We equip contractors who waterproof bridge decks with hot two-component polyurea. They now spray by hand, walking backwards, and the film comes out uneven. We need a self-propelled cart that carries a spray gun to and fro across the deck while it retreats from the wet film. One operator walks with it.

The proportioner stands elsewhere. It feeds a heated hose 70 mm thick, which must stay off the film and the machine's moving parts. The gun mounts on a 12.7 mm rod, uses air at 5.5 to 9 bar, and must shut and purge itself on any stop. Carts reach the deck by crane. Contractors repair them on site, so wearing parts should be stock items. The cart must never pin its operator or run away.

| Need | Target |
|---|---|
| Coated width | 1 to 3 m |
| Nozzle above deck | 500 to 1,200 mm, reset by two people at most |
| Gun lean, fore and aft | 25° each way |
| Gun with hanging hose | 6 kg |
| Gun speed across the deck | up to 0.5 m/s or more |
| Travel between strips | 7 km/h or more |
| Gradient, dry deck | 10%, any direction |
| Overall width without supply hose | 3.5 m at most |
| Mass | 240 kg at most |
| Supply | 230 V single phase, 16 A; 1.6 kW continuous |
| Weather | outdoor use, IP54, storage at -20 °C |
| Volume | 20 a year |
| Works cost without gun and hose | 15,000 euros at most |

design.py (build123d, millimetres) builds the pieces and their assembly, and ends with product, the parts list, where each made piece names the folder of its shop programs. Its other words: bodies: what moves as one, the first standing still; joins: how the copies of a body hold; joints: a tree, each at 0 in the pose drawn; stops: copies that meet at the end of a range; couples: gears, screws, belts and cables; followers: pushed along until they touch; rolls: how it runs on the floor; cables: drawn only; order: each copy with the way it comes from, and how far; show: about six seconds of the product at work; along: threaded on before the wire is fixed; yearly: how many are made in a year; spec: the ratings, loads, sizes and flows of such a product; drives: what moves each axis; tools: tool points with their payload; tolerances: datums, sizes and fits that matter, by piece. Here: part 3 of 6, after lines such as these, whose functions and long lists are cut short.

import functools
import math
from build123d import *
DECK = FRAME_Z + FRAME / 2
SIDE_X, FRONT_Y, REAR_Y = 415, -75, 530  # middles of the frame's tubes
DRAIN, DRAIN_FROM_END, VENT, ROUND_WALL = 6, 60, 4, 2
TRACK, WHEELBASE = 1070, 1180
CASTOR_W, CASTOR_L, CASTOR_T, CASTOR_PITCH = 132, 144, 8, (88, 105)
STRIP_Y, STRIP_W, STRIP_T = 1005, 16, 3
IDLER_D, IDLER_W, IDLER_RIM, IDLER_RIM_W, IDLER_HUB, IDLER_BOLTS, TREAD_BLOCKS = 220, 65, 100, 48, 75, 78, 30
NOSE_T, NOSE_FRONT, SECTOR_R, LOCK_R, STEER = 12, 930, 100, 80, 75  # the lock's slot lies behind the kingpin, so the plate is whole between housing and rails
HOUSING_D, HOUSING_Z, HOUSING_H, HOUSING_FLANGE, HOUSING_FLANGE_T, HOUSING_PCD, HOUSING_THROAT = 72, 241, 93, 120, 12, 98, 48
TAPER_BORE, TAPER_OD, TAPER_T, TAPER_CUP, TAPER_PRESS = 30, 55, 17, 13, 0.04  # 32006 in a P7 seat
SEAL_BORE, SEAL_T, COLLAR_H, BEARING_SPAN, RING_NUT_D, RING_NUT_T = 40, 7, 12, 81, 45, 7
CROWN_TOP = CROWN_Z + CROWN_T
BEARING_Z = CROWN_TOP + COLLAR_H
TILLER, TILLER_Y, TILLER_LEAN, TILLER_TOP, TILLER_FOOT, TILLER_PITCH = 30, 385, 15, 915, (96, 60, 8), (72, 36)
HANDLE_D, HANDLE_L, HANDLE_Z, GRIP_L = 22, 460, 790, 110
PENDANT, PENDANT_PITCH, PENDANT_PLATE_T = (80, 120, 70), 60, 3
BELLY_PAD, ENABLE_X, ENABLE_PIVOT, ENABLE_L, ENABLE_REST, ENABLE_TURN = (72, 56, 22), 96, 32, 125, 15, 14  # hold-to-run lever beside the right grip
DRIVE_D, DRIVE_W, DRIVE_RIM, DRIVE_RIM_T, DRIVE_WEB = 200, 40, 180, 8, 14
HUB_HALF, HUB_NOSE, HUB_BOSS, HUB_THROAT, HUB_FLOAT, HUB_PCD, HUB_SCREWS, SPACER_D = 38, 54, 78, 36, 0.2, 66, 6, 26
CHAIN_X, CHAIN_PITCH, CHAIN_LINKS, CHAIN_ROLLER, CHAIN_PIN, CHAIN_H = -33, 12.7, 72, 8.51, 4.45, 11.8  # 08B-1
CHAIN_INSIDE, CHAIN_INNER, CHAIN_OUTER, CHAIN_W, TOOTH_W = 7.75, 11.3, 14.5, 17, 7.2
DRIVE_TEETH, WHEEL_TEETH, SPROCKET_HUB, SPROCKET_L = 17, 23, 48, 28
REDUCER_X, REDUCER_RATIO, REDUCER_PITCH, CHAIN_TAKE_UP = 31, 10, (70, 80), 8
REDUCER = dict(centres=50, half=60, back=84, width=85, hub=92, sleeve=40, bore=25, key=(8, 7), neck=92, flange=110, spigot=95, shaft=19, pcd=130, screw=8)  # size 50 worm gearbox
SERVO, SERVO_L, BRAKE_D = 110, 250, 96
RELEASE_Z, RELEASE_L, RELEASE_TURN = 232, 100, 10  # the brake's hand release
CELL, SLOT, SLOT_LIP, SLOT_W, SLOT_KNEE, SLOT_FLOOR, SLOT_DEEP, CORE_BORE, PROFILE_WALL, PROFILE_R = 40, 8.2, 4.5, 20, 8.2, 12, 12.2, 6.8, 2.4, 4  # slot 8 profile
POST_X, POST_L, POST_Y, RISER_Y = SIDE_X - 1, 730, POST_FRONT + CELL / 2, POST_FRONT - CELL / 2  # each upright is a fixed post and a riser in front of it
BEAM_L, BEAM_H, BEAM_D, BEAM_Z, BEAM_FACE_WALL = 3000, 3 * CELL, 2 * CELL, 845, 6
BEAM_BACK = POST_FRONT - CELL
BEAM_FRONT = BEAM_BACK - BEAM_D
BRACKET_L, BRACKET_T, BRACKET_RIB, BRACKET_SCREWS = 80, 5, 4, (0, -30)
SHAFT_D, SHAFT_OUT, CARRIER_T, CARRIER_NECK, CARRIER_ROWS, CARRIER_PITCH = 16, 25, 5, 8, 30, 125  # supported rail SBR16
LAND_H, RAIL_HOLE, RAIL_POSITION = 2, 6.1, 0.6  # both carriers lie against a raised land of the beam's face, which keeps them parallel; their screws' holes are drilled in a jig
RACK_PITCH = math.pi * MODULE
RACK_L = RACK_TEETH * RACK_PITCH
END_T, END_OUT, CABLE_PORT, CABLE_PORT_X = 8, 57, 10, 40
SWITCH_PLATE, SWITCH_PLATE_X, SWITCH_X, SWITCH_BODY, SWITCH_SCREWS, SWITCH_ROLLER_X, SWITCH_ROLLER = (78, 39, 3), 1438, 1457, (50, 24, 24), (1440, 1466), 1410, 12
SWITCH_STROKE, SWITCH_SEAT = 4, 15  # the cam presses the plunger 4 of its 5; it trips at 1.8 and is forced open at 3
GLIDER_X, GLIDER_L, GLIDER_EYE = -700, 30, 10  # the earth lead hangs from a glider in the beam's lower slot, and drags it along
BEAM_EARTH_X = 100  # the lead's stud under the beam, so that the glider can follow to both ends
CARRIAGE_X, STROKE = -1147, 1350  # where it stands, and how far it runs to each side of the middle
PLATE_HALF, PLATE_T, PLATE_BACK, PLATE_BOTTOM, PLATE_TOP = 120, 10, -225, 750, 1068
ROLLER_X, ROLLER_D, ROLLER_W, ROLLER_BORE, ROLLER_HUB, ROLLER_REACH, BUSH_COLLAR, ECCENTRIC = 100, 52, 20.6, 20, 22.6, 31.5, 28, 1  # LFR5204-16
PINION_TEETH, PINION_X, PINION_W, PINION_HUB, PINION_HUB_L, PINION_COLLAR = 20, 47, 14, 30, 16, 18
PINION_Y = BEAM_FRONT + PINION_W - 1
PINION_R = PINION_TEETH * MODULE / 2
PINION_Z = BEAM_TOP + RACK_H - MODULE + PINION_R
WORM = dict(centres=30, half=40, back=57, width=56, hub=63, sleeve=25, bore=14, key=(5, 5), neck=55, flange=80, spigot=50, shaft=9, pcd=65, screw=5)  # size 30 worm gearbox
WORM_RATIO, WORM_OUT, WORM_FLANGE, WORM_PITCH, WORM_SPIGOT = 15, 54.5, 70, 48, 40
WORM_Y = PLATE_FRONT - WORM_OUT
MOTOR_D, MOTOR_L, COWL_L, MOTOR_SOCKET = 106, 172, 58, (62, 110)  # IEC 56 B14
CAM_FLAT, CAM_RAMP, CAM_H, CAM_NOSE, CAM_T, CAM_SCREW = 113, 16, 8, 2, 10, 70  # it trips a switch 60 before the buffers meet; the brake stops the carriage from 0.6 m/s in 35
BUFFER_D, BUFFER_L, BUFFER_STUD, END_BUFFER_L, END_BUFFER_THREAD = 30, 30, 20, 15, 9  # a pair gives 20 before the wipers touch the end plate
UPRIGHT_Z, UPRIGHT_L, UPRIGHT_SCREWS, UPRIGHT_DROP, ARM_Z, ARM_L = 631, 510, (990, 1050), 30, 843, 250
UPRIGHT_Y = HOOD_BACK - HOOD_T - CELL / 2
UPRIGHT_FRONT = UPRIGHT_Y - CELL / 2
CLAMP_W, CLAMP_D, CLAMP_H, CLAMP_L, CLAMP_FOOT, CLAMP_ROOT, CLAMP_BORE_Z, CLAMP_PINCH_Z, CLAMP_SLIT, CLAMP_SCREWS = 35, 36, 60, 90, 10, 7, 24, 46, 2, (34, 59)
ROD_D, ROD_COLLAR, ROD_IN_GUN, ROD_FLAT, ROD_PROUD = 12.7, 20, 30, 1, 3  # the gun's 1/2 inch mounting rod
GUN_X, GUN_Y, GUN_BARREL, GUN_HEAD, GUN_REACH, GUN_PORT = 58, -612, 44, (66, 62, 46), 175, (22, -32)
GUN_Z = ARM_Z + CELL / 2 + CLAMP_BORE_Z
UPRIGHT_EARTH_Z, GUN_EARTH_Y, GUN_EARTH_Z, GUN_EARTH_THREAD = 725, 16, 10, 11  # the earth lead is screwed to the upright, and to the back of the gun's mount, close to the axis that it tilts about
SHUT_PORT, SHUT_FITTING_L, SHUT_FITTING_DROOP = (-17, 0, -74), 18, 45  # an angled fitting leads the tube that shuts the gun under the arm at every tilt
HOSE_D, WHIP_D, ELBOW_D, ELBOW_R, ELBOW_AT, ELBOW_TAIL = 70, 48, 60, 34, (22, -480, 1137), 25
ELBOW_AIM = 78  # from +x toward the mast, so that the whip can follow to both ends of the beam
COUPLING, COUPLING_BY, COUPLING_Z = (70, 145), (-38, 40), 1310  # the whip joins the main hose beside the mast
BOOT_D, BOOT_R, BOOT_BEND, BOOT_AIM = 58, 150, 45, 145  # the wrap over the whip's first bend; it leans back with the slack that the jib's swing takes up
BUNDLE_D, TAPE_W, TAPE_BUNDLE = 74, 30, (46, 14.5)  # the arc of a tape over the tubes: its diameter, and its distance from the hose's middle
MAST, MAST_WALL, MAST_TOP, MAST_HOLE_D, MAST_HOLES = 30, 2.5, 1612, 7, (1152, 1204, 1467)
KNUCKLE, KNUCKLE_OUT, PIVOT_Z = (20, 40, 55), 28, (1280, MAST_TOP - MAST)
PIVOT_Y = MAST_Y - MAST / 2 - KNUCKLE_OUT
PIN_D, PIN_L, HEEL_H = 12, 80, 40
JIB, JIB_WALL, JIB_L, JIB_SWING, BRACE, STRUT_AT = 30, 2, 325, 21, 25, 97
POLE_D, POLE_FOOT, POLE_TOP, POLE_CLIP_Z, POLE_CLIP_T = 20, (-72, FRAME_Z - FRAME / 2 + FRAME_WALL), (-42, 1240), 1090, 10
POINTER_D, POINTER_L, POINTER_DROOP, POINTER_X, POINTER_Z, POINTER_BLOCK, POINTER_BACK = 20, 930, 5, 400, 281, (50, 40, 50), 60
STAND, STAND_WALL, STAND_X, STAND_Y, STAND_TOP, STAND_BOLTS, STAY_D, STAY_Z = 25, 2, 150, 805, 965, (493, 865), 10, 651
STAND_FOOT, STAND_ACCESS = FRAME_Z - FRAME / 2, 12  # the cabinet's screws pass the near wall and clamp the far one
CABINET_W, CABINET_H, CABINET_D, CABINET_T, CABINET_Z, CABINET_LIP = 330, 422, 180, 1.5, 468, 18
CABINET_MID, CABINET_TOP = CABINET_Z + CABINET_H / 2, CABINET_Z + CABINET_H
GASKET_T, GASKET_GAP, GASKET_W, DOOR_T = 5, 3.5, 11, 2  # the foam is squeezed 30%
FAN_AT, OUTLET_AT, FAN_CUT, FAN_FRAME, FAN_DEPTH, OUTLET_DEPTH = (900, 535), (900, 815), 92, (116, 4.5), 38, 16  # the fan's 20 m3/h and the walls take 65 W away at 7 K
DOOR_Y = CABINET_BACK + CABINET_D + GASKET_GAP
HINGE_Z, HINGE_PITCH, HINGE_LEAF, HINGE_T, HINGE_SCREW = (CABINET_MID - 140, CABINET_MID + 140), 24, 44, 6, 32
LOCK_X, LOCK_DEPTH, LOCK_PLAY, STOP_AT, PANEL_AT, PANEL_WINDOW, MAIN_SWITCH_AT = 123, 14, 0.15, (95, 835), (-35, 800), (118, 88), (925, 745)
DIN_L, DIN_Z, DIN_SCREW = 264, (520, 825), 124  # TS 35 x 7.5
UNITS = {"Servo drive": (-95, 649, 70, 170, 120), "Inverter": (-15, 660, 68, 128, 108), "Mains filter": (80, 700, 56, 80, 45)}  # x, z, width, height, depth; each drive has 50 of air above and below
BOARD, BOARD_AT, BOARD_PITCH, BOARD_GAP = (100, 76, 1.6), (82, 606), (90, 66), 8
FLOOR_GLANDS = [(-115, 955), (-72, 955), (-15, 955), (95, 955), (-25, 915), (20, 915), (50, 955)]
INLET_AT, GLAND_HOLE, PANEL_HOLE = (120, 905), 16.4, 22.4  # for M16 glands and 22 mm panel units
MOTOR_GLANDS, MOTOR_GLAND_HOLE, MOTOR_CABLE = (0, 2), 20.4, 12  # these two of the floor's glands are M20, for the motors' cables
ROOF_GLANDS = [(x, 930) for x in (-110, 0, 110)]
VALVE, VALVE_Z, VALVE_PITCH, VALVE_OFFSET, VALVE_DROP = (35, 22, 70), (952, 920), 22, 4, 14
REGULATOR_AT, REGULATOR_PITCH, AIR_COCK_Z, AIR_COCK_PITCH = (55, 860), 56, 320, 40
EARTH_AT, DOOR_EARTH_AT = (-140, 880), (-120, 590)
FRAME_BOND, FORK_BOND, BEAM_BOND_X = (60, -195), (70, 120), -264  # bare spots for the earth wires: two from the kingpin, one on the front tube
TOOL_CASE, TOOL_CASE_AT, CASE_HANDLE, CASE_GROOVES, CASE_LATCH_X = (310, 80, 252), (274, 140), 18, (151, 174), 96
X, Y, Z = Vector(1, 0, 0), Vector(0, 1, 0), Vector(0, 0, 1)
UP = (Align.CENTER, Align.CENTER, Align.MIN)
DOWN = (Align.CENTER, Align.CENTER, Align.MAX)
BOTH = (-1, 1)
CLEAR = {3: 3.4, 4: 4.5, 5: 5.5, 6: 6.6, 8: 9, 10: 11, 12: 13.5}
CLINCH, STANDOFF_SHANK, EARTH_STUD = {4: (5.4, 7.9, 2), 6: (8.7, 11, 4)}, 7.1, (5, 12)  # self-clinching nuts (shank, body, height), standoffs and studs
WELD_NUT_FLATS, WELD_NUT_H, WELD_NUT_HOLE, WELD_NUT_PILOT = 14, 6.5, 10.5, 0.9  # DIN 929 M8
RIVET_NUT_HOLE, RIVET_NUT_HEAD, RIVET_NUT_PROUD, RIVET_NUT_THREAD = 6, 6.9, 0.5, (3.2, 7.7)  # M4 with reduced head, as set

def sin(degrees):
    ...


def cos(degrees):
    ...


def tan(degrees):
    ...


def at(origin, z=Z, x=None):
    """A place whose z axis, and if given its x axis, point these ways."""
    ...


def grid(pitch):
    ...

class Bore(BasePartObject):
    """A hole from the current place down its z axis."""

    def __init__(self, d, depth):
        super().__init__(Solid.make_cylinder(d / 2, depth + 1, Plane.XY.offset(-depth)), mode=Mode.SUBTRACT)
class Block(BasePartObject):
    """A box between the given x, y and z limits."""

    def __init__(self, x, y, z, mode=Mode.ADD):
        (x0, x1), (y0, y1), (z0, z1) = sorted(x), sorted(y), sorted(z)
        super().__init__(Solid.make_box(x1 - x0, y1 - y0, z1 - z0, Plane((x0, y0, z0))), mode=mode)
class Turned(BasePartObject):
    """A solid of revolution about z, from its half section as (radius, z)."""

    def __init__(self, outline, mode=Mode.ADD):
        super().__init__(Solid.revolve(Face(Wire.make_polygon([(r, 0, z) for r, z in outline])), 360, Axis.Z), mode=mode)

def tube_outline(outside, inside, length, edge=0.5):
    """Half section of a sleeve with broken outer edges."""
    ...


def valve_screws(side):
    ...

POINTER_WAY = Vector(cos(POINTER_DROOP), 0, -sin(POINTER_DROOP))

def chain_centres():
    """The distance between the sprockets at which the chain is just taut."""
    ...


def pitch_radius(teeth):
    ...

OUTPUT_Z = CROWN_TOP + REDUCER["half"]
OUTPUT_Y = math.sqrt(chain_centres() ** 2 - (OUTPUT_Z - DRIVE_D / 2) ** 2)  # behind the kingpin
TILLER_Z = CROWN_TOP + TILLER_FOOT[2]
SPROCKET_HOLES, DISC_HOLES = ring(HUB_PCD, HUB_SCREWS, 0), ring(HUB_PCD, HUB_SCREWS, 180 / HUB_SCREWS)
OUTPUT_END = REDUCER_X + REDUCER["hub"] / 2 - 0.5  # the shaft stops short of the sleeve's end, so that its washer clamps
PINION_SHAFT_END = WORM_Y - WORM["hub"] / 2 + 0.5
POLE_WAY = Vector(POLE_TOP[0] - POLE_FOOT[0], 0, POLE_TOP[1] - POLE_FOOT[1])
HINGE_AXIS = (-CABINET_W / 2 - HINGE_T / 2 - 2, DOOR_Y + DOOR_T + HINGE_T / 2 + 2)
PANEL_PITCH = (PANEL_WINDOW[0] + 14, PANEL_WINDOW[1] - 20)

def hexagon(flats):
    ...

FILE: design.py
def make_ring_nut():
    with BuildPart() as nut:
        Turned([(TAPER_BORE / 2, 0), (19, 0), (RING_NUT_D / 2, 2), (RING_NUT_D / 2, RING_NUT_T), (TAPER_BORE / 2, RING_NUT_T)])
        with PolarLocations(RING_NUT_D / 2, 4):
            Box(4, 5, 3 * RING_NUT_T, mode=Mode.SUBTRACT)
    return nut.part


def make_dust_cap():
    r, grip = HOUSING_D / 2, HOUSING_D / 2 - 0.75
    with BuildPart() as cap:
        Turned([(grip, -10), (r + 1.5, -10), (r + 1.5, 1.5), (r - 6, 20), (0, 20), (0, 18.5), (r - 7, 18.5), (r - 3, 0), (grip, 0)])
    return cap.part


CLAMPING_LEVER_L = 78  # lever length, from the axis to the tip
CLAMPING_LEVER_D = 10  # thread diameter
CLAMPING_LEVER_STUD = 25  # stud length below the seat
CLAMPING_LEVER_HUB = 22  # hub diameter
CLAMPING_LEVER_COLLAR = 16  # diameter of the insert's seat
CLAMPING_LEVER_SEAT = 8  # height of the insert below the hub
CLAMPING_LEVER_HH = 31  # height of the hub's top over the seat
CLAMPING_LEVER_H = 47  # height of the lever's tip over the seat
CLAMPING_LEVER_LIFT = 4  # lift that frees the teeth


def make_clamping_lever_insert():
    low = Align.CENTER, Align.CENTER, Align.MIN
    with BuildPart() as insert:
        Cylinder(CLAMPING_LEVER_COLLAR / 2, CLAMPING_LEVER_SEAT, align=low)
        chamfer(insert.edges().group_by(Axis.Z)[0], 0.5)
        Cylinder(0.31 * CLAMPING_LEVER_HUB, CLAMPING_LEVER_SEAT + 0.3 * CLAMPING_LEVER_HH, align=low)  # toothed part, inside the hub
        with Locations((0, 0, CLAMPING_LEVER_SEAT)):
            Cylinder(0.12 * CLAMPING_LEVER_HUB, 0.95 * CLAMPING_LEVER_HH - CLAMPING_LEVER_SEAT, align=low)  # screw that holds the lever
        with Locations((0, 0, 0.88 * CLAMPING_LEVER_HH)):
            Cylinder(0.23 * CLAMPING_LEVER_HUB, 0.1 * CLAMPING_LEVER_HH, align=low)
        with Locations((0, 0, 0.98 * CLAMPING_LEVER_HH)):
            Box(0.5 * CLAMPING_LEVER_HUB, 0.07 * CLAMPING_LEVER_HUB, 0.1 * CLAMPING_LEVER_HH, mode=Mode.SUBTRACT)  # screwdriver slot
        with Locations((0, 0, -CLAMPING_LEVER_STUD)):
            Cone(0.4 * CLAMPING_LEVER_D, CLAMPING_LEVER_D / 2, 0.1 * CLAMPING_LEVER_D, align=low)
        with Locations((0, 0, 0.1 * CLAMPING_LEVER_D - CLAMPING_LEVER_STUD)):
            Cylinder(CLAMPING_LEVER_D / 2, CLAMPING_LEVER_STUD - 0.1 * CLAMPING_LEVER_D, align=low)
    return insert.part


def make_clamping_lever_lever():
    low = Align.CENTER, Align.CENTER, Align.MIN
    with BuildPart() as lever:
        # the arm: ovals from the hub up to the tip
        for x, z, w, h in [(0, 0.7 * CLAMPING_LEVER_HH, 0.62, 0.5), (0.3 * CLAMPING_LEVER_L, 0.86 * CLAMPING_LEVER_HH, 0.54, 0.42), (0.65 * CLAMPING_LEVER_L, CLAMPING_LEVER_H - 0.42 * CLAMPING_LEVER_HUB, 0.64, 0.44), (CLAMPING_LEVER_L, CLAMPING_LEVER_H - 0.2 * CLAMPING_LEVER_HUB, 0.68, 0.4)]:
            with BuildSketch(Plane((x, 0, z), x_dir=(0, 1, 0), z_dir=(1, 0, 0))):
                Ellipse(w * CLAMPING_LEVER_HUB / 2, h * CLAMPING_LEVER_HUB / 2)
        loft()
        fillet(lever.edges().group_by(Axis.X)[-1], 0.1 * CLAMPING_LEVER_HUB)
        with Locations((0, 0, CLAMPING_LEVER_SEAT)):
            Cone(CLAMPING_LEVER_HUB / 2, 0.44 * CLAMPING_LEVER_HUB, CLAMPING_LEVER_HH - CLAMPING_LEVER_SEAT, align=low)
        fillet(lever.edges().filter_by(GeomType.CIRCLE).group_by(Axis.Z)[-1], 0.08 * CLAMPING_LEVER_HUB)
        with Locations((0, 0, CLAMPING_LEVER_SEAT)):
            Cylinder(0.31 * CLAMPING_LEVER_HUB + 0.1, 0.3 * CLAMPING_LEVER_HH + 0.3, align=low, mode=Mode.SUBTRACT)
        Cylinder(0.12 * CLAMPING_LEVER_HUB + 0.1, CLAMPING_LEVER_HH, align=low, mode=Mode.SUBTRACT)
        with Locations((0, 0, 0.88 * CLAMPING_LEVER_HH - CLAMPING_LEVER_LIFT - 2.5)):  # room for the lift, the pressed spring and the screw's head
            Cylinder(0.23 * CLAMPING_LEVER_HUB + 0.15, CLAMPING_LEVER_HH, align=low, mode=Mode.SUBTRACT)
    return lever.part


def clinch_nut(d):
    shank, body, high = CLINCH[d]
    with BuildPart() as nut:
        Turned([(d / 2, -0.9), (shank / 2, -0.9), (shank / 2, 0), (body / 2, 0), (body / 2, high), (d / 2, high)])
    return nut.part


def make_weld_nut():
    with BuildPart() as nut:
        extrude(hexagon(WELD_NUT_FLATS), amount=WELD_NUT_H)
        Cylinder(WELD_NUT_HOLE / 2 - 0.05, WELD_NUT_PILOT, align=DOWN)
        Cylinder(4, 3 * WELD_NUT_H, mode=Mode.SUBTRACT)
    return nut.part


def make_rivet_nut():
    # The collar that setting folds behind the wall is left out
    r, (neck, end) = RIVET_NUT_HOLE / 2, RIVET_NUT_THREAD
    with BuildPart() as nut:
        Turned([(2, -end), (r, -end), (r, 0), (RIVET_NUT_HEAD / 2, 0), (RIVET_NUT_HEAD / 2, RIVET_NUT_PROUD), (2.35, RIVET_NUT_PROUD), (2.35, -neck), (2, -neck)])
    return nut.part


def make_ring_terminal():
    with BuildPart() as terminal:
        Turned([(2.65, 0), (4.75, 0), (4.75, 0.8), (2.65, 0.8)])
        Block((3.5, 9), (-2, 2), (0, 0.8))
        with Locations(at((8, 0, 3), X)):
            Cylinder(3, 11, align=UP)
    return terminal.part


def make_mains_inlet():
    """The panel's outer face is z = 0; the cord's connector is plugged in and locked."""
    with BuildPart() as inlet:
        Turned([(0, -14), (8, -14), (8, 0), (14, 0), (14, 6), (12, 6), (12, 12), (14, 12), (14, 26), (9, 40), (7, 62), (0, 62)])
    return inlet.part


def make_tool_case():
    length, thick, high = TOOL_CASE
    with BuildPart() as case:
        with BuildSketch(Plane.XZ) as side:
            Trapezoid(length, high - CASE_HANDLE, 85, align=(Align.CENTER, Align.MIN))
            fillet(side.vertices(), 16)
        extrude(amount=thick / 2, both=True)
        fillet([edge for face in case.faces().filter_by(Axis.Y) for edge in face.edges()], 10)
        for s in BOTH:
            with BuildSketch(Plane.XZ.offset(s * thick / 2)):
                with Locations((0, high - CASE_HANDLE)):
                    RectangleRounded(110, 90, 24)  # room for the fingers
            extrude(amount=thick / 4, both=True, mode=Mode.SUBTRACT)
            with Locations(*[(0, s * thick / 2, z) for z in CASE_GROOVES]):
                Box(length, 4, 4, mode=Mode.SUBTRACT)
        with BuildSketch(Plane.XZ):
            with Locations((0, high - 34)):
                Ellipse(72, 34)
        extrude(amount=thick / 4, both=True)
        with BuildSketch(Plane.XZ):
            with Locations((0, high - 30)):
                SlotOverall(90, 24)
        extrude(amount=thick, both=True, mode=Mode.SUBTRACT)
    return case.part


def make_case_latch():
    with BuildPart() as latch:
        Box(46, 56, 12, align=UP)
        fillet(latch.edges().group_by(Axis.Z)[-1], 4)
    return latch.part


def make_hose_coupling():
    r, high = COUPLING[0] / 2, COUPLING[1]
    with BuildPart() as coupling:
        Turned([(0, 0), (r, 0), (r, high - 10), (BOOT_D / 2, high), (0, high)])
    return coupling.part


def make_grip():
    with BuildPart() as grip:
        Turned([(0, 3), (15, 3), (15, 6 - GRIP_L), (19, 3 - GRIP_L), (19, -GRIP_L), (HANDLE_D / 2 - 0.2, -GRIP_L), (HANDLE_D / 2 - 0.2, 0), (0, 0)])
    return grip.part


def make_pendant():
    with BuildPart() as box:
        with BuildSketch():
            RectangleRounded(*PENDANT[:2], 8)
        extrude(amount=PENDANT[2])
        with Locations(*[at((x, y, 0), -Z) for x, y in grid((PENDANT_PITCH, 1.5 * PENDANT_PITCH))[::3]]):
            Bore(5, 12)
        with Locations((-16, 32, PENDANT[2]), (18, 32, PENDANT[2])):
            Cylinder(11, 12, align=UP)  # speed knob and direction switch
        with Locations(at((0, -PENDANT[1] / 2, 25), -Y)):
            Cylinder(9, 18, align=UP)
    return box.part


def make_belly_pad():
    with BuildPart() as pad:
        with BuildSketch():
            RectangleRounded(*BELLY_PAD[:2], 12)
        extrude(amount=BELLY_PAD[2])
        fillet(pad.edges().group_by(Axis.Z)[-1], 6)
    return pad.part


def make_enabling_switch():
    """It is clamped on the handlebar, which runs along x; the lever's pin stands toward -y."""
    with BuildPart() as housing:
        Block((-16, 16), (-ENABLE_PIVOT - 12, 16), (-16, 16))
        fillet(housing.edges().filter_by(Axis.X), 6)
        Block((-10, 16), (-ENABLE_PIVOT - 12, 10 - ENABLE_PIVOT), (-5.1, 5.1), mode=Mode.SUBTRACT)
        with Locations((0, -ENABLE_PIVOT, 0)):
            Cylinder(2.5, 12)
        with Locations(at((0, 0, 0), X)):
            Cylinder(HANDLE_D / 2, 32, mode=Mode.SUBTRACT)
    return housing.part


def make_enabling_lever():
    with BuildPart() as lever:
        with BuildSketch():
            Circle(8)
            SlotCenterPoint((ENABLE_L / 2, 0), (0, 0), 8)
            Circle(2.55, mode=Mode.SUBTRACT)
        extrude(amount=5, both=True)
    return lever.part


def make_stop_head():
    with BuildPart() as head:
        Turned([(0, 0), (14, 0), (14, 12), (20, 14), (20, 22), (14, 27), (0, 28)])
    return head.part


def panel_body(wide, deep, wall):
    """What a 22 mm panel unit has behind a wall whose outer face is z = 0."""
    with BuildPart() as body:
        Cylinder(11, wall, align=DOWN)
        Block((-wide / 2, wide / 2), (-wide / 2, wide / 2), (-wall, -deep))
    return body.part


def louvred_filter(depth):
    """It snaps into the cut-out of a wall whose outer face is z = 0."""
    (frame, proud), half = FAN_FRAME, FAN_CUT / 2 - 0.2
    with BuildPart() as housing:
        with BuildSketch():
            RectangleRounded(frame, frame, 5)
        extrude(amount=proud)
        with Locations((0, 0, proud)):
            with GridLocations(0, 10, 1, 9):
                Box(FAN_CUT - 8, 5, 5, mode=Mode.SUBTRACT)  # louvres over the mat
        Block((-half, half), (-half, half), (-depth, 0))
        Block((1.5 - half, half - 1.5), (1.5 - half, half - 1.5), (1.5 - depth, 0), mode=Mode.SUBTRACT)
        with BuildSketch(Plane.XZ):
            for s in BOTH:
                Polygon(*[(s * half, -CABINET_T), (s * half, -CABINET_T - 4), (s * (half + 0.7), -CABINET_T)][::s], align=None)  # barbs
        extrude(amount=10, both=True)
    return housing.part


def make_switch_knob():
    with BuildPart() as knob:
        Block((-24, 24), (-24, 24), (0, 6))
        Cylinder(18, 12, align=UP)
        Block((-4, 4), (-20, 20), (6, 24))
    return knob.part


def make_lock_housing():
    with BuildPart() as housing:
        Turned([(6.05, 3), (13, 3), (14, 2), (14, 0), (11, 0), (11, -LOCK_DEPTH), (6.05, -LOCK_DEPTH)])
    return housing.part


def make_lock_knob():
    with BuildPart() as knob:
        Turned([(0, 3.05), (11, 3.05), (11, 7), (0, 7)])
        with Locations((0, 0, 7)):
            Cylinder(6, 20, align=UP)
        with Locations(at((0, 0, 27), Y)):
            Cylinder(7, 70)  # T handle
        Turned([(0, 3.05), (6, 3.05), (6, -LOCK_DEPTH - LOCK_PLAY), (0, -LOCK_DEPTH - LOCK_PLAY)])
        Block((-4, 4), (-4, 4), (-LOCK_DEPTH, -LOCK_DEPTH - 2.5))
        with Locations(at((0, 0, -LOCK_DEPTH - 2.5), -Z)):
            Bore(5, 10)
    return knob.part


def make_lock_nut():
    with BuildPart() as nut:
        extrude(hexagon(27), amount=4)
        Cylinder(11, 10, mode=Mode.SUBTRACT)
    return nut.part


def make_lock_tongue():
    """It is cranked to bear on the inside of the cabinet's lip."""
    reach, seat = DOOR_T + GASKET_GAP + CABINET_T, LOCK_DEPTH + LOCK_PLAY
    with BuildPart() as tongue:
        with BuildSketch(Plane.XZ):
            Polygon((9, -seat), (-16, -seat), (-16, -reach), (-30, -reach), (-30, -reach - 3), (-18.5, -reach - 3), (-18.5, -seat - 3), (9, -seat - 3), align=None)
        extrude(amount=9, both=True)
        with BuildSketch(Plane.YZ.offset(-18.5)):
            for s in BOTH:
                Polygon(*[(s * 2, -reach), (s * 9, -reach - 2.2), (s * 9, -reach)][::s], align=None)  # ramps that draw the door in
        extrude(amount=12, dir=-X, mode=Mode.SUBTRACT)
        Box(8.1, 8.1, 3 * seat, mode=Mode.SUBTRACT)
    return tongue.part


def make_operator_panel():
    w, h = PANEL_WINDOW
    with BuildPart() as panel:
        with BuildSketch():
            RectangleRounded(w + 26, h + 14, 4)
        extrude(amount=9)
        Block((-48, 48), (-32, 32), (8.5, 9), mode=Mode.SUBTRACT)  # the screen
        Block((-w / 2, w / 2), (-h / 2, h / 2), (0, -28))
        with Locations(*[at((x, y, 0), -Z) for x, y in grid(PANEL_PITCH)]):
            Bore(4, 7.5)
    return panel.part


def chain_pins():
    """Where the pins lie, clockwise from the top of the drive sprocket; the wheel's axle is on +x."""
    r1, r2, c = pitch_radius(DRIVE_TEETH), pitch_radius(WHEEL_TEETH), chain_centres()
    a = math.asin((r1 - r2) / c)
    run, wrap, pins = c * math.cos(a) / CHAIN_PITCH, WHEEL_TEETH * (0.5 - a / math.pi), []
    for s in range(CHAIN_LINKS):
        if s < run:
            pins.append(Vector(r1 * math.sin(a), r1 * math.cos(a)) + Vector(math.cos(a), -math.sin(a)) * s * CHAIN_PITCH)
        elif s < run + wrap:
            pins.append(Vector(c, 0) + Vector(0, r2).rotate(Axis.Z, -math.degrees(a) - (s - run) * 360 / WHEEL_TEETH))
        elif s < 2 * run + wrap:
            pins.append(Vector(c + r2 * math.sin(a), -r2 * math.cos(a)) - Vector(math.cos(a), math.sin(a)) * (s - run - wrap) * CHAIN_PITCH)
        else:
            pins.append(Vector(0, -r1).rotate(Axis.Z, math.degrees(a) - (s - 2 * run - wrap) * 360 / DRIVE_TEETH))
    return pins

def make_roller_chain():
    links, pins = [], chain_pins()
    for wide, gap in ((CHAIN_INNER, CHAIN_INSIDE), (CHAIN_OUTER, CHAIN_INNER + 0.1)):
        with BuildPart() as link:
            with BuildSketch():
                SlotCenterToCenter(CHAIN_PITCH, CHAIN_H)
            extrude(amount=wide / 2, both=True)
            Box(3 * CHAIN_PITCH, CHAIN_H, gap, mode=Mode.SUBTRACT)
            with Locations((-CHAIN_PITCH / 2, 0), (CHAIN_PITCH / 2, 0)):
                if gap == CHAIN_INSIDE:
                    Cylinder(CHAIN_ROLLER / 2, gap)
                    Cylinder(CHAIN_PIN / 2 + 0.08, wide, mode=Mode.SUBTRACT)
                else:
                    Cylinder(CHAIN_PIN / 2, CHAIN_W)
        links.append(link.part.solid())
    return Part([links[k % 2].moved(at((p + q) / 2, Z, q - p)) for k, (p, q) in enumerate(zip(pins, pins[1:] + pins[:1]))])


def sprocket_disc(teeth):
    """A tooth gap points along +x."""
    p, seat = pitch_radius(teeth), 0.51 * CHAIN_ROLLER
    with BuildSketch() as disc:
        Circle(p + 3)
        with PolarLocations(p, teeth):
            Circle(seat, mode=Mode.SUBTRACT)
            Polygon((-seat * sin(32), seat * cos(32)), (-seat * sin(32), -seat * cos(32)), (4, -seat * cos(32) - 3.9), (4, seat * cos(32) + 3.9), align=None, mode=Mode.SUBTRACT)
    return disc.sketch


def make_drive_sprocket():
    disc = sprocket_disc(DRIVE_TEETH)
    with BuildPart() as sprocket:
        extrude(disc, amount=TOOTH_W / 2, both=True)
        with Locations((0, 0, -TOOTH_W / 2)):
            Cylinder(SPROCKET_HUB / 2, SPROCKET_L, align=UP)
        Cylinder(REDUCER["bore"] / 2, 3 * SPROCKET_L, mode=Mode.SUBTRACT)
        Block((0, 15.8), (-4, 4), (-SPROCKET_L, SPROCKET_L), mode=Mode.SUBTRACT)
        with Locations(at((0, SPROCKET_HUB / 2, 16), Y)):
            Bore(6, SPROCKET_HUB / 2)
    return sprocket.part


def make_wheel_sprocket():
    disc = sprocket_disc(WHEEL_TEETH)
    with BuildPart() as sprocket:
        extrude(disc, amount=TOOTH_W / 2, both=True)
        Cylinder(HUB_NOSE / 2, TOOTH_W, mode=Mode.SUBTRACT)
        with Locations(*SPROCKET_HOLES):
            Cylinder(CLEAR[6] / 2, TOOTH_W, mode=Mode.SUBTRACT)
    return sprocket.part


# A worm gearmotor is drawn with its output along z and its motor along +x, above the output
def along_worm(size, x):
    return at((x, size["centres"], 0), X)


def gearbox_case(size):
    half, wide, worm = size["half"], size["width"] / 2, 0.25 * size["centres"]
    with BuildPart() as case:
        with BuildSketch():
            with Locations((0, (size["back"] - half) / 2)):
                RectangleRounded(2 * half, size["back"] + half, 8)
        extrude(amount=wide, both=True)
        with Locations(along_worm(size, half)):
            Cylinder(0.3 * size["flange"], size["neck"] - half, align=UP)
        with Locations(along_worm(size, size["neck"])):
            Cylinder(size["flange"] / 2, 8, align=DOWN)
            Bore(2 * worm + 0.2, size["neck"] + half - 6)
        with Locations(*[(x, 0, 0) for x in (-0.4 * half, 0, 0.4 * half)]):
            Block((-half / 8, half / 8), (size["back"] - 5, size["back"]), (-wide, wide), mode=Mode.SUBTRACT)  # cooling ribs
        Cylinder(size["centres"] - worm + 2, 0.5 * size["width"], mode=Mode.SUBTRACT)
        Cylinder(size["sleeve"] / 2 + 0.04, 2 * size["hub"], mode=Mode.SUBTRACT)
    return case.part


def worm_wheel(size):
    with BuildPart() as wheel:
        Cylinder(size["sleeve"] / 2, size["hub"])
        Cylinder(0.75 * size["centres"] - 0.2, 0.5 * size["width"] - 0.2)
        Cylinder(size["bore"] / 2, size["hub"], mode=Mode.SUBTRACT)
        Block((0, size["bore"] / 2 + 0.47 * size["key"][1]), (-size["key"][0] / 2, size["key"][0] / 2), (-size["hub"], size["hub"]), mode=Mode.SUBTRACT)
    return wheel.part


def worm_rotor(size, d, stack, length):
    """Worm, motor shaft and rotor stack, along z from the gearbox's flange."""
    worm, tip = 0.25 * size["centres"], 6.1 - size["neck"] - size["half"]
    with BuildPart() as rotor:
        Turned([(0, tip), (worm, tip), (worm, 30), (d / 2, 30), (d / 2, 30 + stack), (worm, 30 + stack), (worm, length), (0, length)])
    return rotor.part


def rotor_room(size, d, stack, length):
    worm = 0.25 * size["centres"] + 0.1
    return [(0, -1), (worm, -1), (worm, 28), (d / 2 + 0.5, 28), (d / 2 + 0.5, 32 + stack), (worm, 32 + stack), (worm, length + 0.1), (0, length + 0.1)]


SERVO_ROTOR, MOTOR_ROTOR = (58, 100, 200), (50, 70, 140)  # diameter, stack, shaft's end


def make_travel_gearbox():
    case = gearbox_case(REDUCER)
    with BuildPart() as gearbox:
        add(case)
        with Locations(*[at((-REDUCER["half"], y, z), -X) for z, y in grid(REDUCER_PITCH)]):
            Bore(8, 16)
    return gearbox.part


def make_travel_motor():
    with BuildPart() as motor:
        with BuildSketch() as body:
            Rectangle(SERVO, SERVO)
            chamfer(body.vertices(), 16)
        extrude(amount=SERVO_L - 40)
        Cylinder(BRAKE_D / 2, SERVO_L, align=UP)  # brake and encoder
        with Locations(*[at((s * BRAKE_D / 2, 0, RELEASE_Z), X * s) for s in BOTH]):
            Bore(8.1, 9)
        with Locations(*[at((-SERVO / 2, s * 20, SERVO_L - 75), -X) for s in BOTH]):
            Cylinder(12, 30, align=UP)  # angled sockets for power and encoder
        Turned(rotor_room(REDUCER, *SERVO_ROTOR), mode=Mode.SUBTRACT)
    return motor.part


def make_brake_release():
    """A yoke round the brake, on two pins along x; lifting its handle opens the brake against the springs."""
    r = BRAKE_D / 2 + 5
    with BuildPart() as lever:
        Turned([(r - 2, -6), (r + 2, -6), (r + 2, 6), (r - 2, 6)])
        Block((-BRAKE_D, BRAKE_D), (6, BRAKE_D), (-6, 6), mode=Mode.SUBTRACT)
        with Locations(*[at((s * r, 0, 0), -X * s) for s in BOTH]):
            Cylinder(4, 12, align=UP)
        with Locations(at((0, -r, 0), -Y)):
            Cylinder(4, RELEASE_L, align=UP)
        with Locations((0, -r - RELEASE_L, 0)):
            Sphere(12)
    return lever.part


def make_traverse_gearbox():
    case = gearbox_case(WORM)
    with BuildPart() as gearbox:
        add(case)
        Turned([(16, WORM["width"] / 2), (27, WORM["width"] / 2), (27, WORM_OUT), (WORM_SPIGOT / 2, WORM_OUT), (WORM_SPIGOT / 2, WORM_OUT + 3), (16, WORM_OUT + 3)])
        with BuildSketch(Plane.XY.offset(WORM_OUT)):
            RectangleRounded(WORM_FLANGE, WORM_FLANGE, 8)
            Circle(16, mode=Mode.SUBTRACT)
            with Locations(*grid((WORM_PITCH, WORM_PITCH))):
                Circle(3, mode=Mode.SUBTRACT)
        extrude(amount=-10)
    return gearbox.part


def make_traverse_motor():
    r, finned = MOTOR_D / 2, MOTOR_L - COWL_L
    with BuildPart() as motor:
        Turned([(0, 0), (40, 0), (40, 12), (r - 8, 16), (r - 8, finned), (r - 1, finned), (r - 1, finned + 14), (38, finned + 14), (38, finned + 40), (20, finned + 40), (20, finned + 54), (0, finned + 54)])  # brake and encoder lie under the cowl
        with PolarLocations(r - 5, 20):
            Block((-4, 4), (-1, 1), (18, finned))
        Block((r - 12, MOTOR_SOCKET[0] + 10), (-11, 11), (MOTOR_SOCKET[1] - 24, MOTOR_SOCKET[1]))  # angled socket for power, brake and encoder
        Turned(rotor_room(WORM, *MOTOR_ROTOR), mode=Mode.SUBTRACT)
    return motor.part


def make_motor_cowl():
    r, start = MOTOR_D / 2, MOTOR_L - COWL_L
    with BuildPart() as cowl:
        Turned([(r - 1, start), (r, start), (r, MOTOR_L - 10), (r - 2, MOTOR_L - 4), (r - 8, MOTOR_L), (0, MOTOR_L), (0, MOTOR_L - 1), (r - 8.3, MOTOR_L - 1), (r - 2.8, MOTOR_L - 4.6), (r - 1, MOTOR_L - 10.2)])
        with Locations((0, 0, MOTOR_L)):
            with PolarLocations(28, 12):
                Box(22, 6, 4, mode=Mode.SUBTRACT)
    return cowl.part


def make_track_roller():
    r, half, root = ROLLER_D / 2, ROLLER_W / 2, ROLLER_REACH - SHAFT_D / 2
    with BuildPart() as roller:
        Turned([(15, -half), (r - 0.5, -half), (r, 0.5 - half), (r, half - 0.5), (r - 0.5, half), (15, half)])
        Torus(root + SHAFT_D / 2 + 0.4, SHAFT_D / 2 + 0.4, mode=Mode.SUBTRACT)
    return roller.part


def make_buffer():
    with BuildPart() as buffer:
        Turned([(0, -BUFFER_STUD), (4, -BUFFER_STUD), (4, 0), (BUFFER_D / 2, 0), (BUFFER_D / 2, BUFFER_L - 1), (BUFFER_D / 2 - 1, BUFFER_L), (0, BUFFER_L)])
    return buffer.part


def make_end_buffer():
    with BuildPart() as buffer:
        Turned(tube_outline(BUFFER_D, 0, END_BUFFER_L, 1))
        with Locations(at((0, 0, 0), -Z)):
            Bore(8, END_BUFFER_THREAD)
    return buffer.part


def make_limit_switch():
    """x runs toward the beam's end from the beam's middle; it lies on z = 0."""
    length, wide, high = SWITCH_BODY
    with BuildPart() as switch:
        Block((SWITCH_X - length / 2, SWITCH_X + length / 2), (-wide / 2, wide / 2), (0, high))
        Block((SWITCH_ROLLER_X - 9, SWITCH_X - length / 2), (-9, 9), (0, SWITCH_SEAT))
        with Locations(at((SWITCH_X + length / 2, 0, high / 2), X)):
            Cylinder(8, 20, align=UP)
        with Locations(*[(x, 0, high) for x in SWITCH_SCREWS]):
            Bore(CLEAR[5], high)
            Bore(10, high - SWITCH_SEAT)
        with Locations((SWITCH_ROLLER_X, 0, SWITCH_SEAT)):
            Bore(8.1, 14)
    return switch.part


def make_switch_roller():
    top = BEAM_FRONT - LAND_H - SWITCH_PLATE[2] - PLATE_BACK - CAM_H + SWITCH_STROKE
    with BuildPart() as plunger:
        with Locations((0, 0, 7.2)):
            Cylinder(4, top - SWITCH_ROLLER / 2 - 7.2, align=UP)
        with Locations(at((0, 0, top - SWITCH_ROLLER / 2), Y)):
            Cylinder(SWITCH_ROLLER / 2, 9)
    return plunger.part


AIR_CAP_THREAD = 24
GUN_SET_X = ROD_IN_GUN / 2 - GUN_BARREL / 2
SHUT_WAY = Vector(-cos(SHUT_FITTING_DROOP), 0, -sin(SHUT_FITTING_DROOP))


def make_spray_gun():
    """The mounting rod lies along x through the origin; the nozzle points down."""
    r, (wide, deep, high), head = GUN_BARREL / 2, GUN_HEAD, 12 - GUN_REACH
    with BuildPart() as gun:
        Block((-r, r), (-16, 16), (-16, 18))
        Turned([(0, -16), (r, -16), (r, -84), (15, -90), (15, head + high), (0, head + high)])  # air cylinder
        Block((-wide / 2, wide / 2), (18 - deep, 18), (head, head + high))  # fluid head with its check valves
        with Locations(*[(s * GUN_PORT[0], GUN_PORT[1], head + high) for s in BOTH]):
            Cylinder(10, 22, align=UP)  # JIC -5 and -6 inlets
        with Locations((0, GUN_PORT[1] - 3, head + high)):
            Cylinder(6, 22, align=UP)  # purge air, 1/8 NPT
        Block((-11, 11), (18 - deep - 8, 18 - deep), (head + 2, head + 36))  # purge valve
        with Locations((0, 0, head)):
            Cylinder(AIR_CAP_THREAD / 2, 5, align=DOWN)
        with Locations(at((r - 1, 0, 8), X)):
            Cylinder(6, 13, align=UP)  # trigger air, open
        with Locations(at(SHUT_PORT, SHUT_WAY)):
            Cylinder(6, SHUT_FITTING_L, align=UP)  # trigger air, shut
        with Locations(at((-r, 0, 0), -X)):
            Bore(ROD_D, ROD_IN_GUN + 1)
        with Locations((GUN_SET_X, 0, 18)):
            Bore(6, 18)
        with Locations(at((0, GUN_EARTH_Y, GUN_EARTH_Z), Y)):
            Bore(5, GUN_EARTH_THREAD)  # earth screw
    return gun.part


def make_gun_nozzle():
    head, r = 12 - GUN_REACH, AIR_CAP_THREAD / 2
    with BuildPart() as nozzle:
        Turned([(0.55, -GUN_REACH), (6, -GUN_REACH), (15, head - 7), (15, head), (r, head), (r, head - 6), (0.55, head - 6)])
    return nozzle.part


ELBOW_WAY = Vector(cos(ELBOW_AIM), sin(ELBOW_AIM), 0)


def make_hose_elbow():
    """The outlet points down at the origin; the lug lies on the upright's side."""
    r, reach = ELBOW_D / 2, UPRIGHT_Y - ELBOW_AT[1]
    with BuildPart() as elbow:
        with BuildSketch():
            Circle(r)
        revolve(axis=Axis(ELBOW_WAY * ELBOW_R, Z.cross(ELBOW_WAY)), revolution_arc=90)
        Cylinder(r, 25, align=DOWN)
        with Locations(at((ELBOW_WAY + Z) * ELBOW_R, ELBOW_WAY, Z)):
            Cylinder(r, ELBOW_TAIL, align=UP)
        with Locations(at((-20, 12, 5), (-1, 0.35, 1))):
            Cylinder(2.5, 60, align=UP)
            with Locations(at((0, 0, 60), X)):
                Cylinder(3, 32)  # its clamp's T screw
        Block((CELL / 2 - ELBOW_AT[0], CELL / 2 - ELBOW_AT[0] + BRACKET_T), (0, reach + 16), (-25, 3))
        with Locations(at((CELL / 2 - ELBOW_AT[0] + BRACKET_T, reach, -12), X)):
            Bore(CLEAR[8], BRACKET_T)
    return elbow.part


def strap(side, d, centre, wide, wall=JIB_WALL):
    """Webbing drawn round a square tube on the z axis and a round bundle beside it."""
    def loop(extra):
        with BuildSketch() as hull:
            RectangleRounded(side + 2 * extra, side + 2 * extra, 2 * wall + extra)
            with Locations(centre):
                Circle(d / 2 + extra)
            way = Vector(centre).normalized().cross(Z)
            Polygon(*[(p.X, p.Y) for p in (way * (side / 2 + extra), Vector(centre) + way * (d / 2 + extra), Vector(centre) - way * (d / 2 + extra), way * -(side / 2 + extra))], align=None)
        return hull.sketch

    outside, inside = loop(1.5), loop(0)
    with BuildPart() as band:
        extrude(outside, amount=wide / 2, both=True)
        extrude(inside, amount=wide / 2, both=True, mode=Mode.SUBTRACT)
    return band.part


def make_cable_tie():
    with BuildPart() as tie:
        with BuildSketch():
            RectangleRounded(JIB + 2.4, JIB + 2.4, 2 * JIB_WALL + 1.2)
            RectangleRounded(JIB, JIB, 2 * JIB_WALL, mode=Mode.SUBTRACT)
        extrude(amount=2.4, both=True)
    return tie.part


def make_hose_tape():
    """Wound round the whip and the tubes that lie on it toward +x."""
    (small, apart), lean = TAPE_BUNDLE, math.degrees(math.asin((WHIP_D - TAPE_BUNDLE[0]) / 2 / TAPE_BUNDLE[1]))
    with BuildPart() as tape:
        for extra, mode in ((1.5, Mode.ADD), (0.03, Mode.SUBTRACT)):
            with BuildSketch():
                with BuildLine():
                    for x, r, way in ((0, WHIP_D / 2 + extra, -1), (apart, small / 2 + extra, 1)):
                        ThreePointArc((x + r * sin(lean), r * cos(lean)), (x + way * r, 0), (x + r * sin(lean), -r * cos(lean)))
                    for s in BOTH:
                        Line(*[(x + r * sin(lean), s * r * cos(lean)) for x, r in ((0, WHIP_D / 2 + extra), (apart, small / 2 + extra))])
                make_face()
            extrude(amount=TAPE_W / 2, both=True, mode=mode)
    return tape.part


def make_earthing_strip():
    """It is screwed up against z = 0, and trails toward -y."""
    drop = STAND_FOOT - STRIP_T / 2 - 0.5
    with BuildPart() as strip:
        with BuildSketch(Plane.YZ):
            with BuildLine():
                FilletPolyline((14, -STRIP_T / 2), (-26, -STRIP_T / 2), (-26, -110), (-52, -drop), (-105, -drop), radius=12)
            trace(line_width=STRIP_T)
        extrude(amount=STRIP_W / 2, both=True)
        Bore(CLEAR[5], STRIP_T)
    return strip.part


def hinge_leaf(on_door):
    """The pin is the z axis; the door's leaf runs toward +x and the cabinet's toward -y."""
    off, spans = HINGE_T / 2 + 2, ([(-9, 9)] if on_door else [(-HINGE_LEAF / 2, -9.1), (9.1, HINGE_LEAF / 2)])
    way, back = (X, -Y) if on_door else (-Y, X)
    with BuildPart() as leaf:
        with Locations(at(back * off, -back, way)):
            Block((9, HINGE_LEAF), (-HINGE_LEAF / 2, HINGE_LEAF / 2), (0, HINGE_T))
            for span in spans:
                Block((0, 9), span, (off - 3, HINGE_T))
        for low, high in spans:
            with Locations((0, 0, low)):
                Cylinder(off - 0.5, high - low, align=UP)
        Cylinder(2.05 if on_door else 2, HINGE_LEAF, mode=Mode.SUBTRACT if on_door else Mode.ADD)
        with Locations(*[at(way * HINGE_SCREW + back * off + Z * s * HINGE_PITCH / 2, back) for s in BOTH]):
            Bore(4 if on_door else CLEAR[4], HINGE_T)
    return leaf.part


def make_din_rail():
    side = [(13.5, 0), (13.5, 6.5), (17.5, 6.5), (17.5, 7.5), (12.5, 7.5), (12.5, 1)]
    with BuildPart() as rail:
        with BuildSketch(Plane.YZ):
            Polygon(*side, *[(-y, z) for y, z in side[::-1]], align=None)
        extrude(amount=DIN_L / 2, both=True)
        with Locations(*[(s * DIN_SCREW, 0, 1) for s in BOTH]):
            Bore(CLEAR[4], 1)
    return rail.part


def din_module(wide, high, deep, ways=0):
    """It clips over the rail's flanges; z = 0 is the backplate."""
    with BuildPart() as module:
        Block((-wide / 2, wide / 2), (-high / 2, high / 2), (3, 0.7 * deep))
        Block((-wide / 2, wide / 2), (-min(22.5, high / 4), min(22.5, high / 4)), (0.7 * deep, deep))
        Block((-wide / 2, wide / 2), (-17.5, 17.5), (6.5, 7.5), mode=Mode.SUBTRACT)
        Block((-wide / 2, wide / 2), (-16.8, 16.8), (0, 6.5), mode=Mode.SUBTRACT)
        with Locations((0, 0, deep)):
            if ways:
                with GridLocations(wide / ways, 0, ways - 1, 1):
                    Box(0.8, high, deep, mode=Mode.SUBTRACT)
    return module.part


def plate_unit(name):
    _, _, wide, high, deep = UNITS[name]
    with BuildPart() as unit:
        Block((-wide / 2, wide / 2), (-high / 2, high / 2), (0, 3))
        Block((-wide / 2, wide / 2), (13 - high / 2, high / 2 - 13), (3, deep))
        with Locations(*[(0, s * (high / 2 - 6), 3) for s in BOTH]):
            Bore(CLEAR[4], 3)
    return unit.part


def make_board_spacer():
    with BuildPart() as spacer:
        extrude(hexagon(5.5), amount=BOARD_GAP)
        Cylinder(1.5, 6, align=DOWN)
        with Locations((0, 0, BOARD_GAP)):
            Bore(3, 6)
    return spacer.part


def cable_gland(d, flats, bore):
    r = d / 2
    with BuildPart() as gland:
        extrude(hexagon(flats), amount=5.5)
        Turned([(0, -8), (r, -8), (r, 7), (r + 2, 7), (r + 2, 17), (r - 1, 23), (0, 23)])
        Cylinder(bore / 2, 60, mode=Mode.SUBTRACT)
    return gland.part


def make_pole_plug():
    # Its ribs are drawn as squeezed to the bore
    r = POLE_D / 2 - ROUND_WALL
    with BuildPart() as plug:
        Turned([(0, -12), (r - 0.6, -12), (r, -10), (r, 0), (POLE_D / 2, 0), (POLE_D / 2, 1.5), (r, 2.5), (0, 2.5)])
    return plug.part


def grommet(wall):
    r, bore = CABLE_PORT / 2, CABLE_PORT / 2 - 1.5
    with BuildPart() as rubber:
        Turned([(bore, -wall - 2), (r - 0.4, -wall - 2), (r + 0.6, -wall), (r, -wall), (r, 0), (r + 2, 0), (r + 2, 1), (r + 1, 2), (bore, 2)])
    return rubber.part


def gland_nut(d):
    with BuildPart() as nut:
        extrude(hexagon(d + 6), amount=5)
        Cylinder(d / 2, 10, mode=Mode.SUBTRACT)
    return nut.part


def solenoid_valve(outlets, exhausts):
    """It lies on z = 0 with its coil toward +y; the first outlet is open at rest."""
    wide, thick, length = VALVE
    with BuildPart() as valve:
        Block((-wide / 2, wide / 2), (-length / 2, length / 2 + 8), (0, thick))
        with Locations(*[at((-wide / 2, y, thick / 2), -X) for y in outlets], at((wide / 2, 0, thick / 2), X)):
            Cylinder(6.5, 14, align=UP)  # push-in fittings
        with Locations(*[at((wide / 2, y, thick / 2), X) for y in exhausts]):
            Cylinder(5, 8, align=UP)  # silencers
        with Locations(*[(VALVE_OFFSET, k * VALVE_PITCH / 2 - VALVE_DROP, thick) for k in BOTH]):
            Bore(CLEAR[4], thick)
    return valve.part


def make_valve_coil():
    wide, thick, length = VALVE
    with BuildPart() as coil:
        Block((-wide / 2, wide / 2), (length / 2 + 8, length / 2 + 33), (0, thick))
    return coil.part


def make_regulator():
    with BuildPart() as regulator:
        Block((-REGULATOR_PITCH / 2 - 7, REGULATOR_PITCH / 2 + 7), (-20, 20), (0, 3))
        Block((-21, 21), (-20, 20), (3, 42))
        with Locations(at((0, 0, 24), Y)):
            Cylinder(15, 52, align=UP)  # setting knob
        with Locations(*[at((s * 21, -11, 28), X * s) for s in BOTH]):
            Cylinder(7, 20, align=UP)  # push-in fittings
        with Locations(*[(s * REGULATOR_PITCH / 2, 0, 3) for s in BOTH]):
            Bore(CLEAR[4], 3)
    return regulator.part


def make_air_cock():
    with BuildPart() as cock:
        Block((-12, 12), (-27, 27), (0, 3))
        Block((-11, 11), (-12, 12), (3, 25))
        with Locations(at((0, 0, 14), X)):
            Cylinder(8, 56)
        Cylinder(4, 45, align=UP)
        with Locations(at((0, 0, 45), X)):
            Cylinder(7, 62)
        with Locations(*[(0, s * AIR_COCK_PITCH / 2, 3) for s in BOTH]):
            Bore(CLEAR[4], 3)
    return cock.part


# ======== Where every copy stands
def jib_point(out, back, z):
    return Vector(-out * cos(JIB_SWING) - back * sin(JIB_SWING), PIVOT_Y - out * sin(JIB_SWING) + back * cos(JIB_SWING), z)


def on_carriage(x, y, z):
    return Vector(CARRIAGE_X + x, y, z)


def on_fork(x, y, z):
    return Vector(x, WHEELBASE + y, z)


def on_beam(along, y, z):
    return Vector(along - BEAM_L / 2, y, z)


def facing_gun(x, y, up=0):
    return at(on_carriage(x, y, BEAM_Z + up), -Y, X)


def facing_door(x, y, z):
    return at((x, y, z), Y, -X)


JIB_OUT, JIB_BACK = jib_point(1, 0, 0) - jib_point(0, 0, 0), jib_point(0, 1, 0) - jib_point(0, 0, 0)
JIB_Z = MAST_TOP - JIB / 2
BRACE_WAY = (JIB_OUT + Z).normalized()
BRACE_FOOT = jib_point(JIB / 2, 0, PIVOT_Z[0] + HEEL_H / 2)
TILLER_WAY = Vector(0, sin(TILLER_LEAN), cos(TILLER_LEAN))
HANDLE_AT = on_fork(0, TILLER_Y + (HANDLE_Z - TILLER_Z) * tan(TILLER_LEAN), HANDLE_Z)
PENDANT_AT = on_fork(0, TILLER_Y + (TILLER_TOP - TILLER_Z) * tan(TILLER_LEAN), TILLER_TOP)
POINTER_START = Vector(POINTER_X, REAR_Y, POINTER_Z) - POINTER_WAY * POINTER_BACK
POINTER_TIP = POINTER_START + POINTER_WAY * POINTER_L
AXLE_AT, OUTPUT_AT = on_fork(0, 0, DRIVE_D / 2), on_fork(0, OUTPUT_Y, OUTPUT_Z)
CHAIN = at(OUTPUT_AT + X * CHAIN_X, -X, AXLE_AT - OUTPUT_AT)
OUTPUT_KEY = (CHAIN * Pos(chain_pins()[-1])).position - CHAIN.position  # a roller sits in the gap over the key
WHEEL_GAP = (CHAIN * Pos(max(chain_pins(), key=lambda p: p.X))).position - AXLE_AT - X * CHAIN_X
HUB = at(AXLE_AT, -X, WHEEL_GAP)
STEERING_LOCK = at(on_fork(0, LOCK_R, DECK + NOSE_T + 2), Z, Y)
ENABLE = Pos(HANDLE_AT + X * ENABLE_X)
OUTPUT = at(OUTPUT_AT + X * OUTPUT_END, -X, OUTPUT_KEY)
SPROCKET = at(OUTPUT_AT + X * CHAIN_X, -X, OUTPUT_KEY)
TRAVEL = at(OUTPUT_AT + X * REDUCER_X, -X, Z)
TRAVEL_MOTOR = TRAVEL * along_worm(REDUCER, REDUCER["neck"])
RELEASE = TRAVEL_MOTOR * Pos(0, 0, RELEASE_Z)
TRAVERSE = at(on_carriage(PINION_X, WORM_Y, PINION_Z), Y, -X)
PINION_PHASE = math.degrees(math.remainder(CARRIAGE_X + PINION_X + RACK_L / 2, RACK_PITCH) / PINION_R)
PINION_KEY = Vector(-sin(PINION_PHASE), 0, -cos(PINION_PHASE))
PINION = at(on_carriage(PINION_X, PINION_Y, PINION_Z), -Y, PINION_KEY)
PINION_SHAFT = at(on_carriage(PINION_X, PINION_SHAFT_END, PINION_Z), Y, PINION_KEY)
GUN_AT = on_carriage(GUN_X, GUN_Y, GUN_Z)
CLAMP_AT = on_carriage(0, GUN_Y, ARM_Z + CELL / 2)
GUN_ROD = at(on_carriage(-CLAMP_W / 2 - ROD_PROUD, GUN_Y, GUN_Z), X, Z)
ELBOW = on_carriage(*ELBOW_AT)
BEAM_MID_Y = BEAM_BACK - BEAM_D / 2
CARRIERS = [at(on_beam(BEAM_L, BEAM_FRONT, BEAM_Z + s * CELL), -X, -Z) for s in (1, -1)]
SWITCHES = [at((0, BEAM_FRONT - LAND_H - SWITCH_PLATE[2], BEAM_Z), -Y, X * s) for s in BOTH]
BEAM_BRACKETS = [at((s * POST_X, BEAM_BACK, BEAM_Z + k * BEAM_H / 2), Z * k, X * k) for k in BOTH for s in BOTH]
ARM_BRACKETS = [at(on_carriage(0, UPRIGHT_FRONT, ARM_Z + k * CELL / 2), Z * k, X * k) for k in BOTH]
LONG_LEG, SHORT_LEG = at((0, 0, BRACKET_L - CELL / 2), -Y, Z), at((0, -CELL / 2, 0), Z, X)
CASTOR_BOLTS = [(s * TRACK / 2 + x, y) for s in BOTH for x, y in grid(CASTOR_PITCH)]
GLANDS = [at((x, y, CABINET_Z), -Z) for x, y in FLOOR_GLANDS] + [at((x, y, CABINET_TOP), Z) for x, y in ROOF_GLANDS]
LARGE_GLANDS, SMALL_GLANDS = [[place for k, place in enumerate(GLANDS) if (k in MOTOR_GLANDS) == large] for large in (True, False)]
INLET = at((*INLET_AT, CABINET_Z), -Z)
VALVE_Y = STAND_Y - STAND / 2 - RIVET_NUT_PROUD
VALVES = [at((s * STAND_X, VALVE_Y, z), -Y, X) for s, z in zip(BOTH, VALVE_Z)]
AIR_COCK = at((-STAND_X - STAND / 2 - RIVET_NUT_PROUD, STAND_Y, AIR_COCK_Z), -X, -Y)
STAND_NUTS = [AIR_COCK * Pos(0, s * AIR_COCK_PITCH / 2, -RIVET_NUT_PROUD) for s in BOTH] + [at((x, STAND_Y - STAND / 2, z), -Y) for s in BOTH for x, z in valve_screws(s)]
TAPERS = [at(on_fork(0, 0, BEARING_Z + TAPER_T), -Z), at(on_fork(0, 0, BEARING_Z + BEARING_SPAN - TAPER_T))]
POLE = at((POLE_FOOT[0], REAR_Y, POLE_FOOT[1] + 0.3), POLE_WAY)
WHEEL_BEARINGS = [at(AXLE_AT + X * s * HUB_HALF, -X * s) for s in BOTH]
WIPERS = [at(on_carriage(s * PLATE_HALF, PLATE_BACK - PLATE_T / 2, BEAM_Z + k * CELL), X * s, Y) for s in BOTH for k in BOTH]
IDLERS = [at((s * TRACK / 2, 0, IDLER_D / 2), X) for s in BOTH]
HINGES = [Pos(*HINGE_AXIS, z) for z in HINGE_Z]
STOP, PANEL, LOCK = [facing_door(x, DOOR_Y + DOOR_T, z) for x, z in (STOP_AT, PANEL_AT, (LOCK_X, CABINET_MID))]
MAIN_SWITCH = at((CABINET_W / 2, *MAIN_SWITCH_AT), X)
EARTHS = [at((*EARTH_AT, CABINET_Z), Z, Y), at((DOOR_EARTH_AT[0], DOOR_Y + DOOR_T, DOOR_EARTH_AT[1]), -Y, -Z)]
EARTH_TAGS = [place * Pos(0, 0, t) for place, t in zip(EARTHS, (CABINET_T, DOOR_T))]
BOND_TAGS = [*[at(on_fork(*spot, z), Z, Y * s) for spot, z, s in ((FRAME_BOND, DECK + NOSE_T, -1), (FRAME_BOND, DECK + NOSE_T + 0.8, 1), (FORK_BOND, CROWN_TOP, 1))],
             at((BEAM_BOND_X, FRONT_Y, DECK), Z, -X), at(GUN_AT + Vector(0, GUN_EARTH_Y, GUN_EARTH_Z), Y, -X)]
SLOT_EARTHS = [at((BEAM_EARTH_X, BEAM_BACK - CELL / 2, BEAM_Z - BEAM_H / 2), -Z, -X), at(on_carriage(CELL / 2, UPRIGHT_Y, UPRIGHT_EARTH_Z), X, -Z)]  # a toothed washer cuts through the anodising
SLOT_TAGS = [place * Pos(0, 0, z) * Rot(0, 0, turn) for place, last in zip(SLOT_EARTHS, (90, -90)) for z, turn in ((1, 0), (1.8, last))]
GLIDER = at((GLIDER_X, BEAM_FRONT + CELL / 2, BEAM_Z - BEAM_H / 2), -Z)
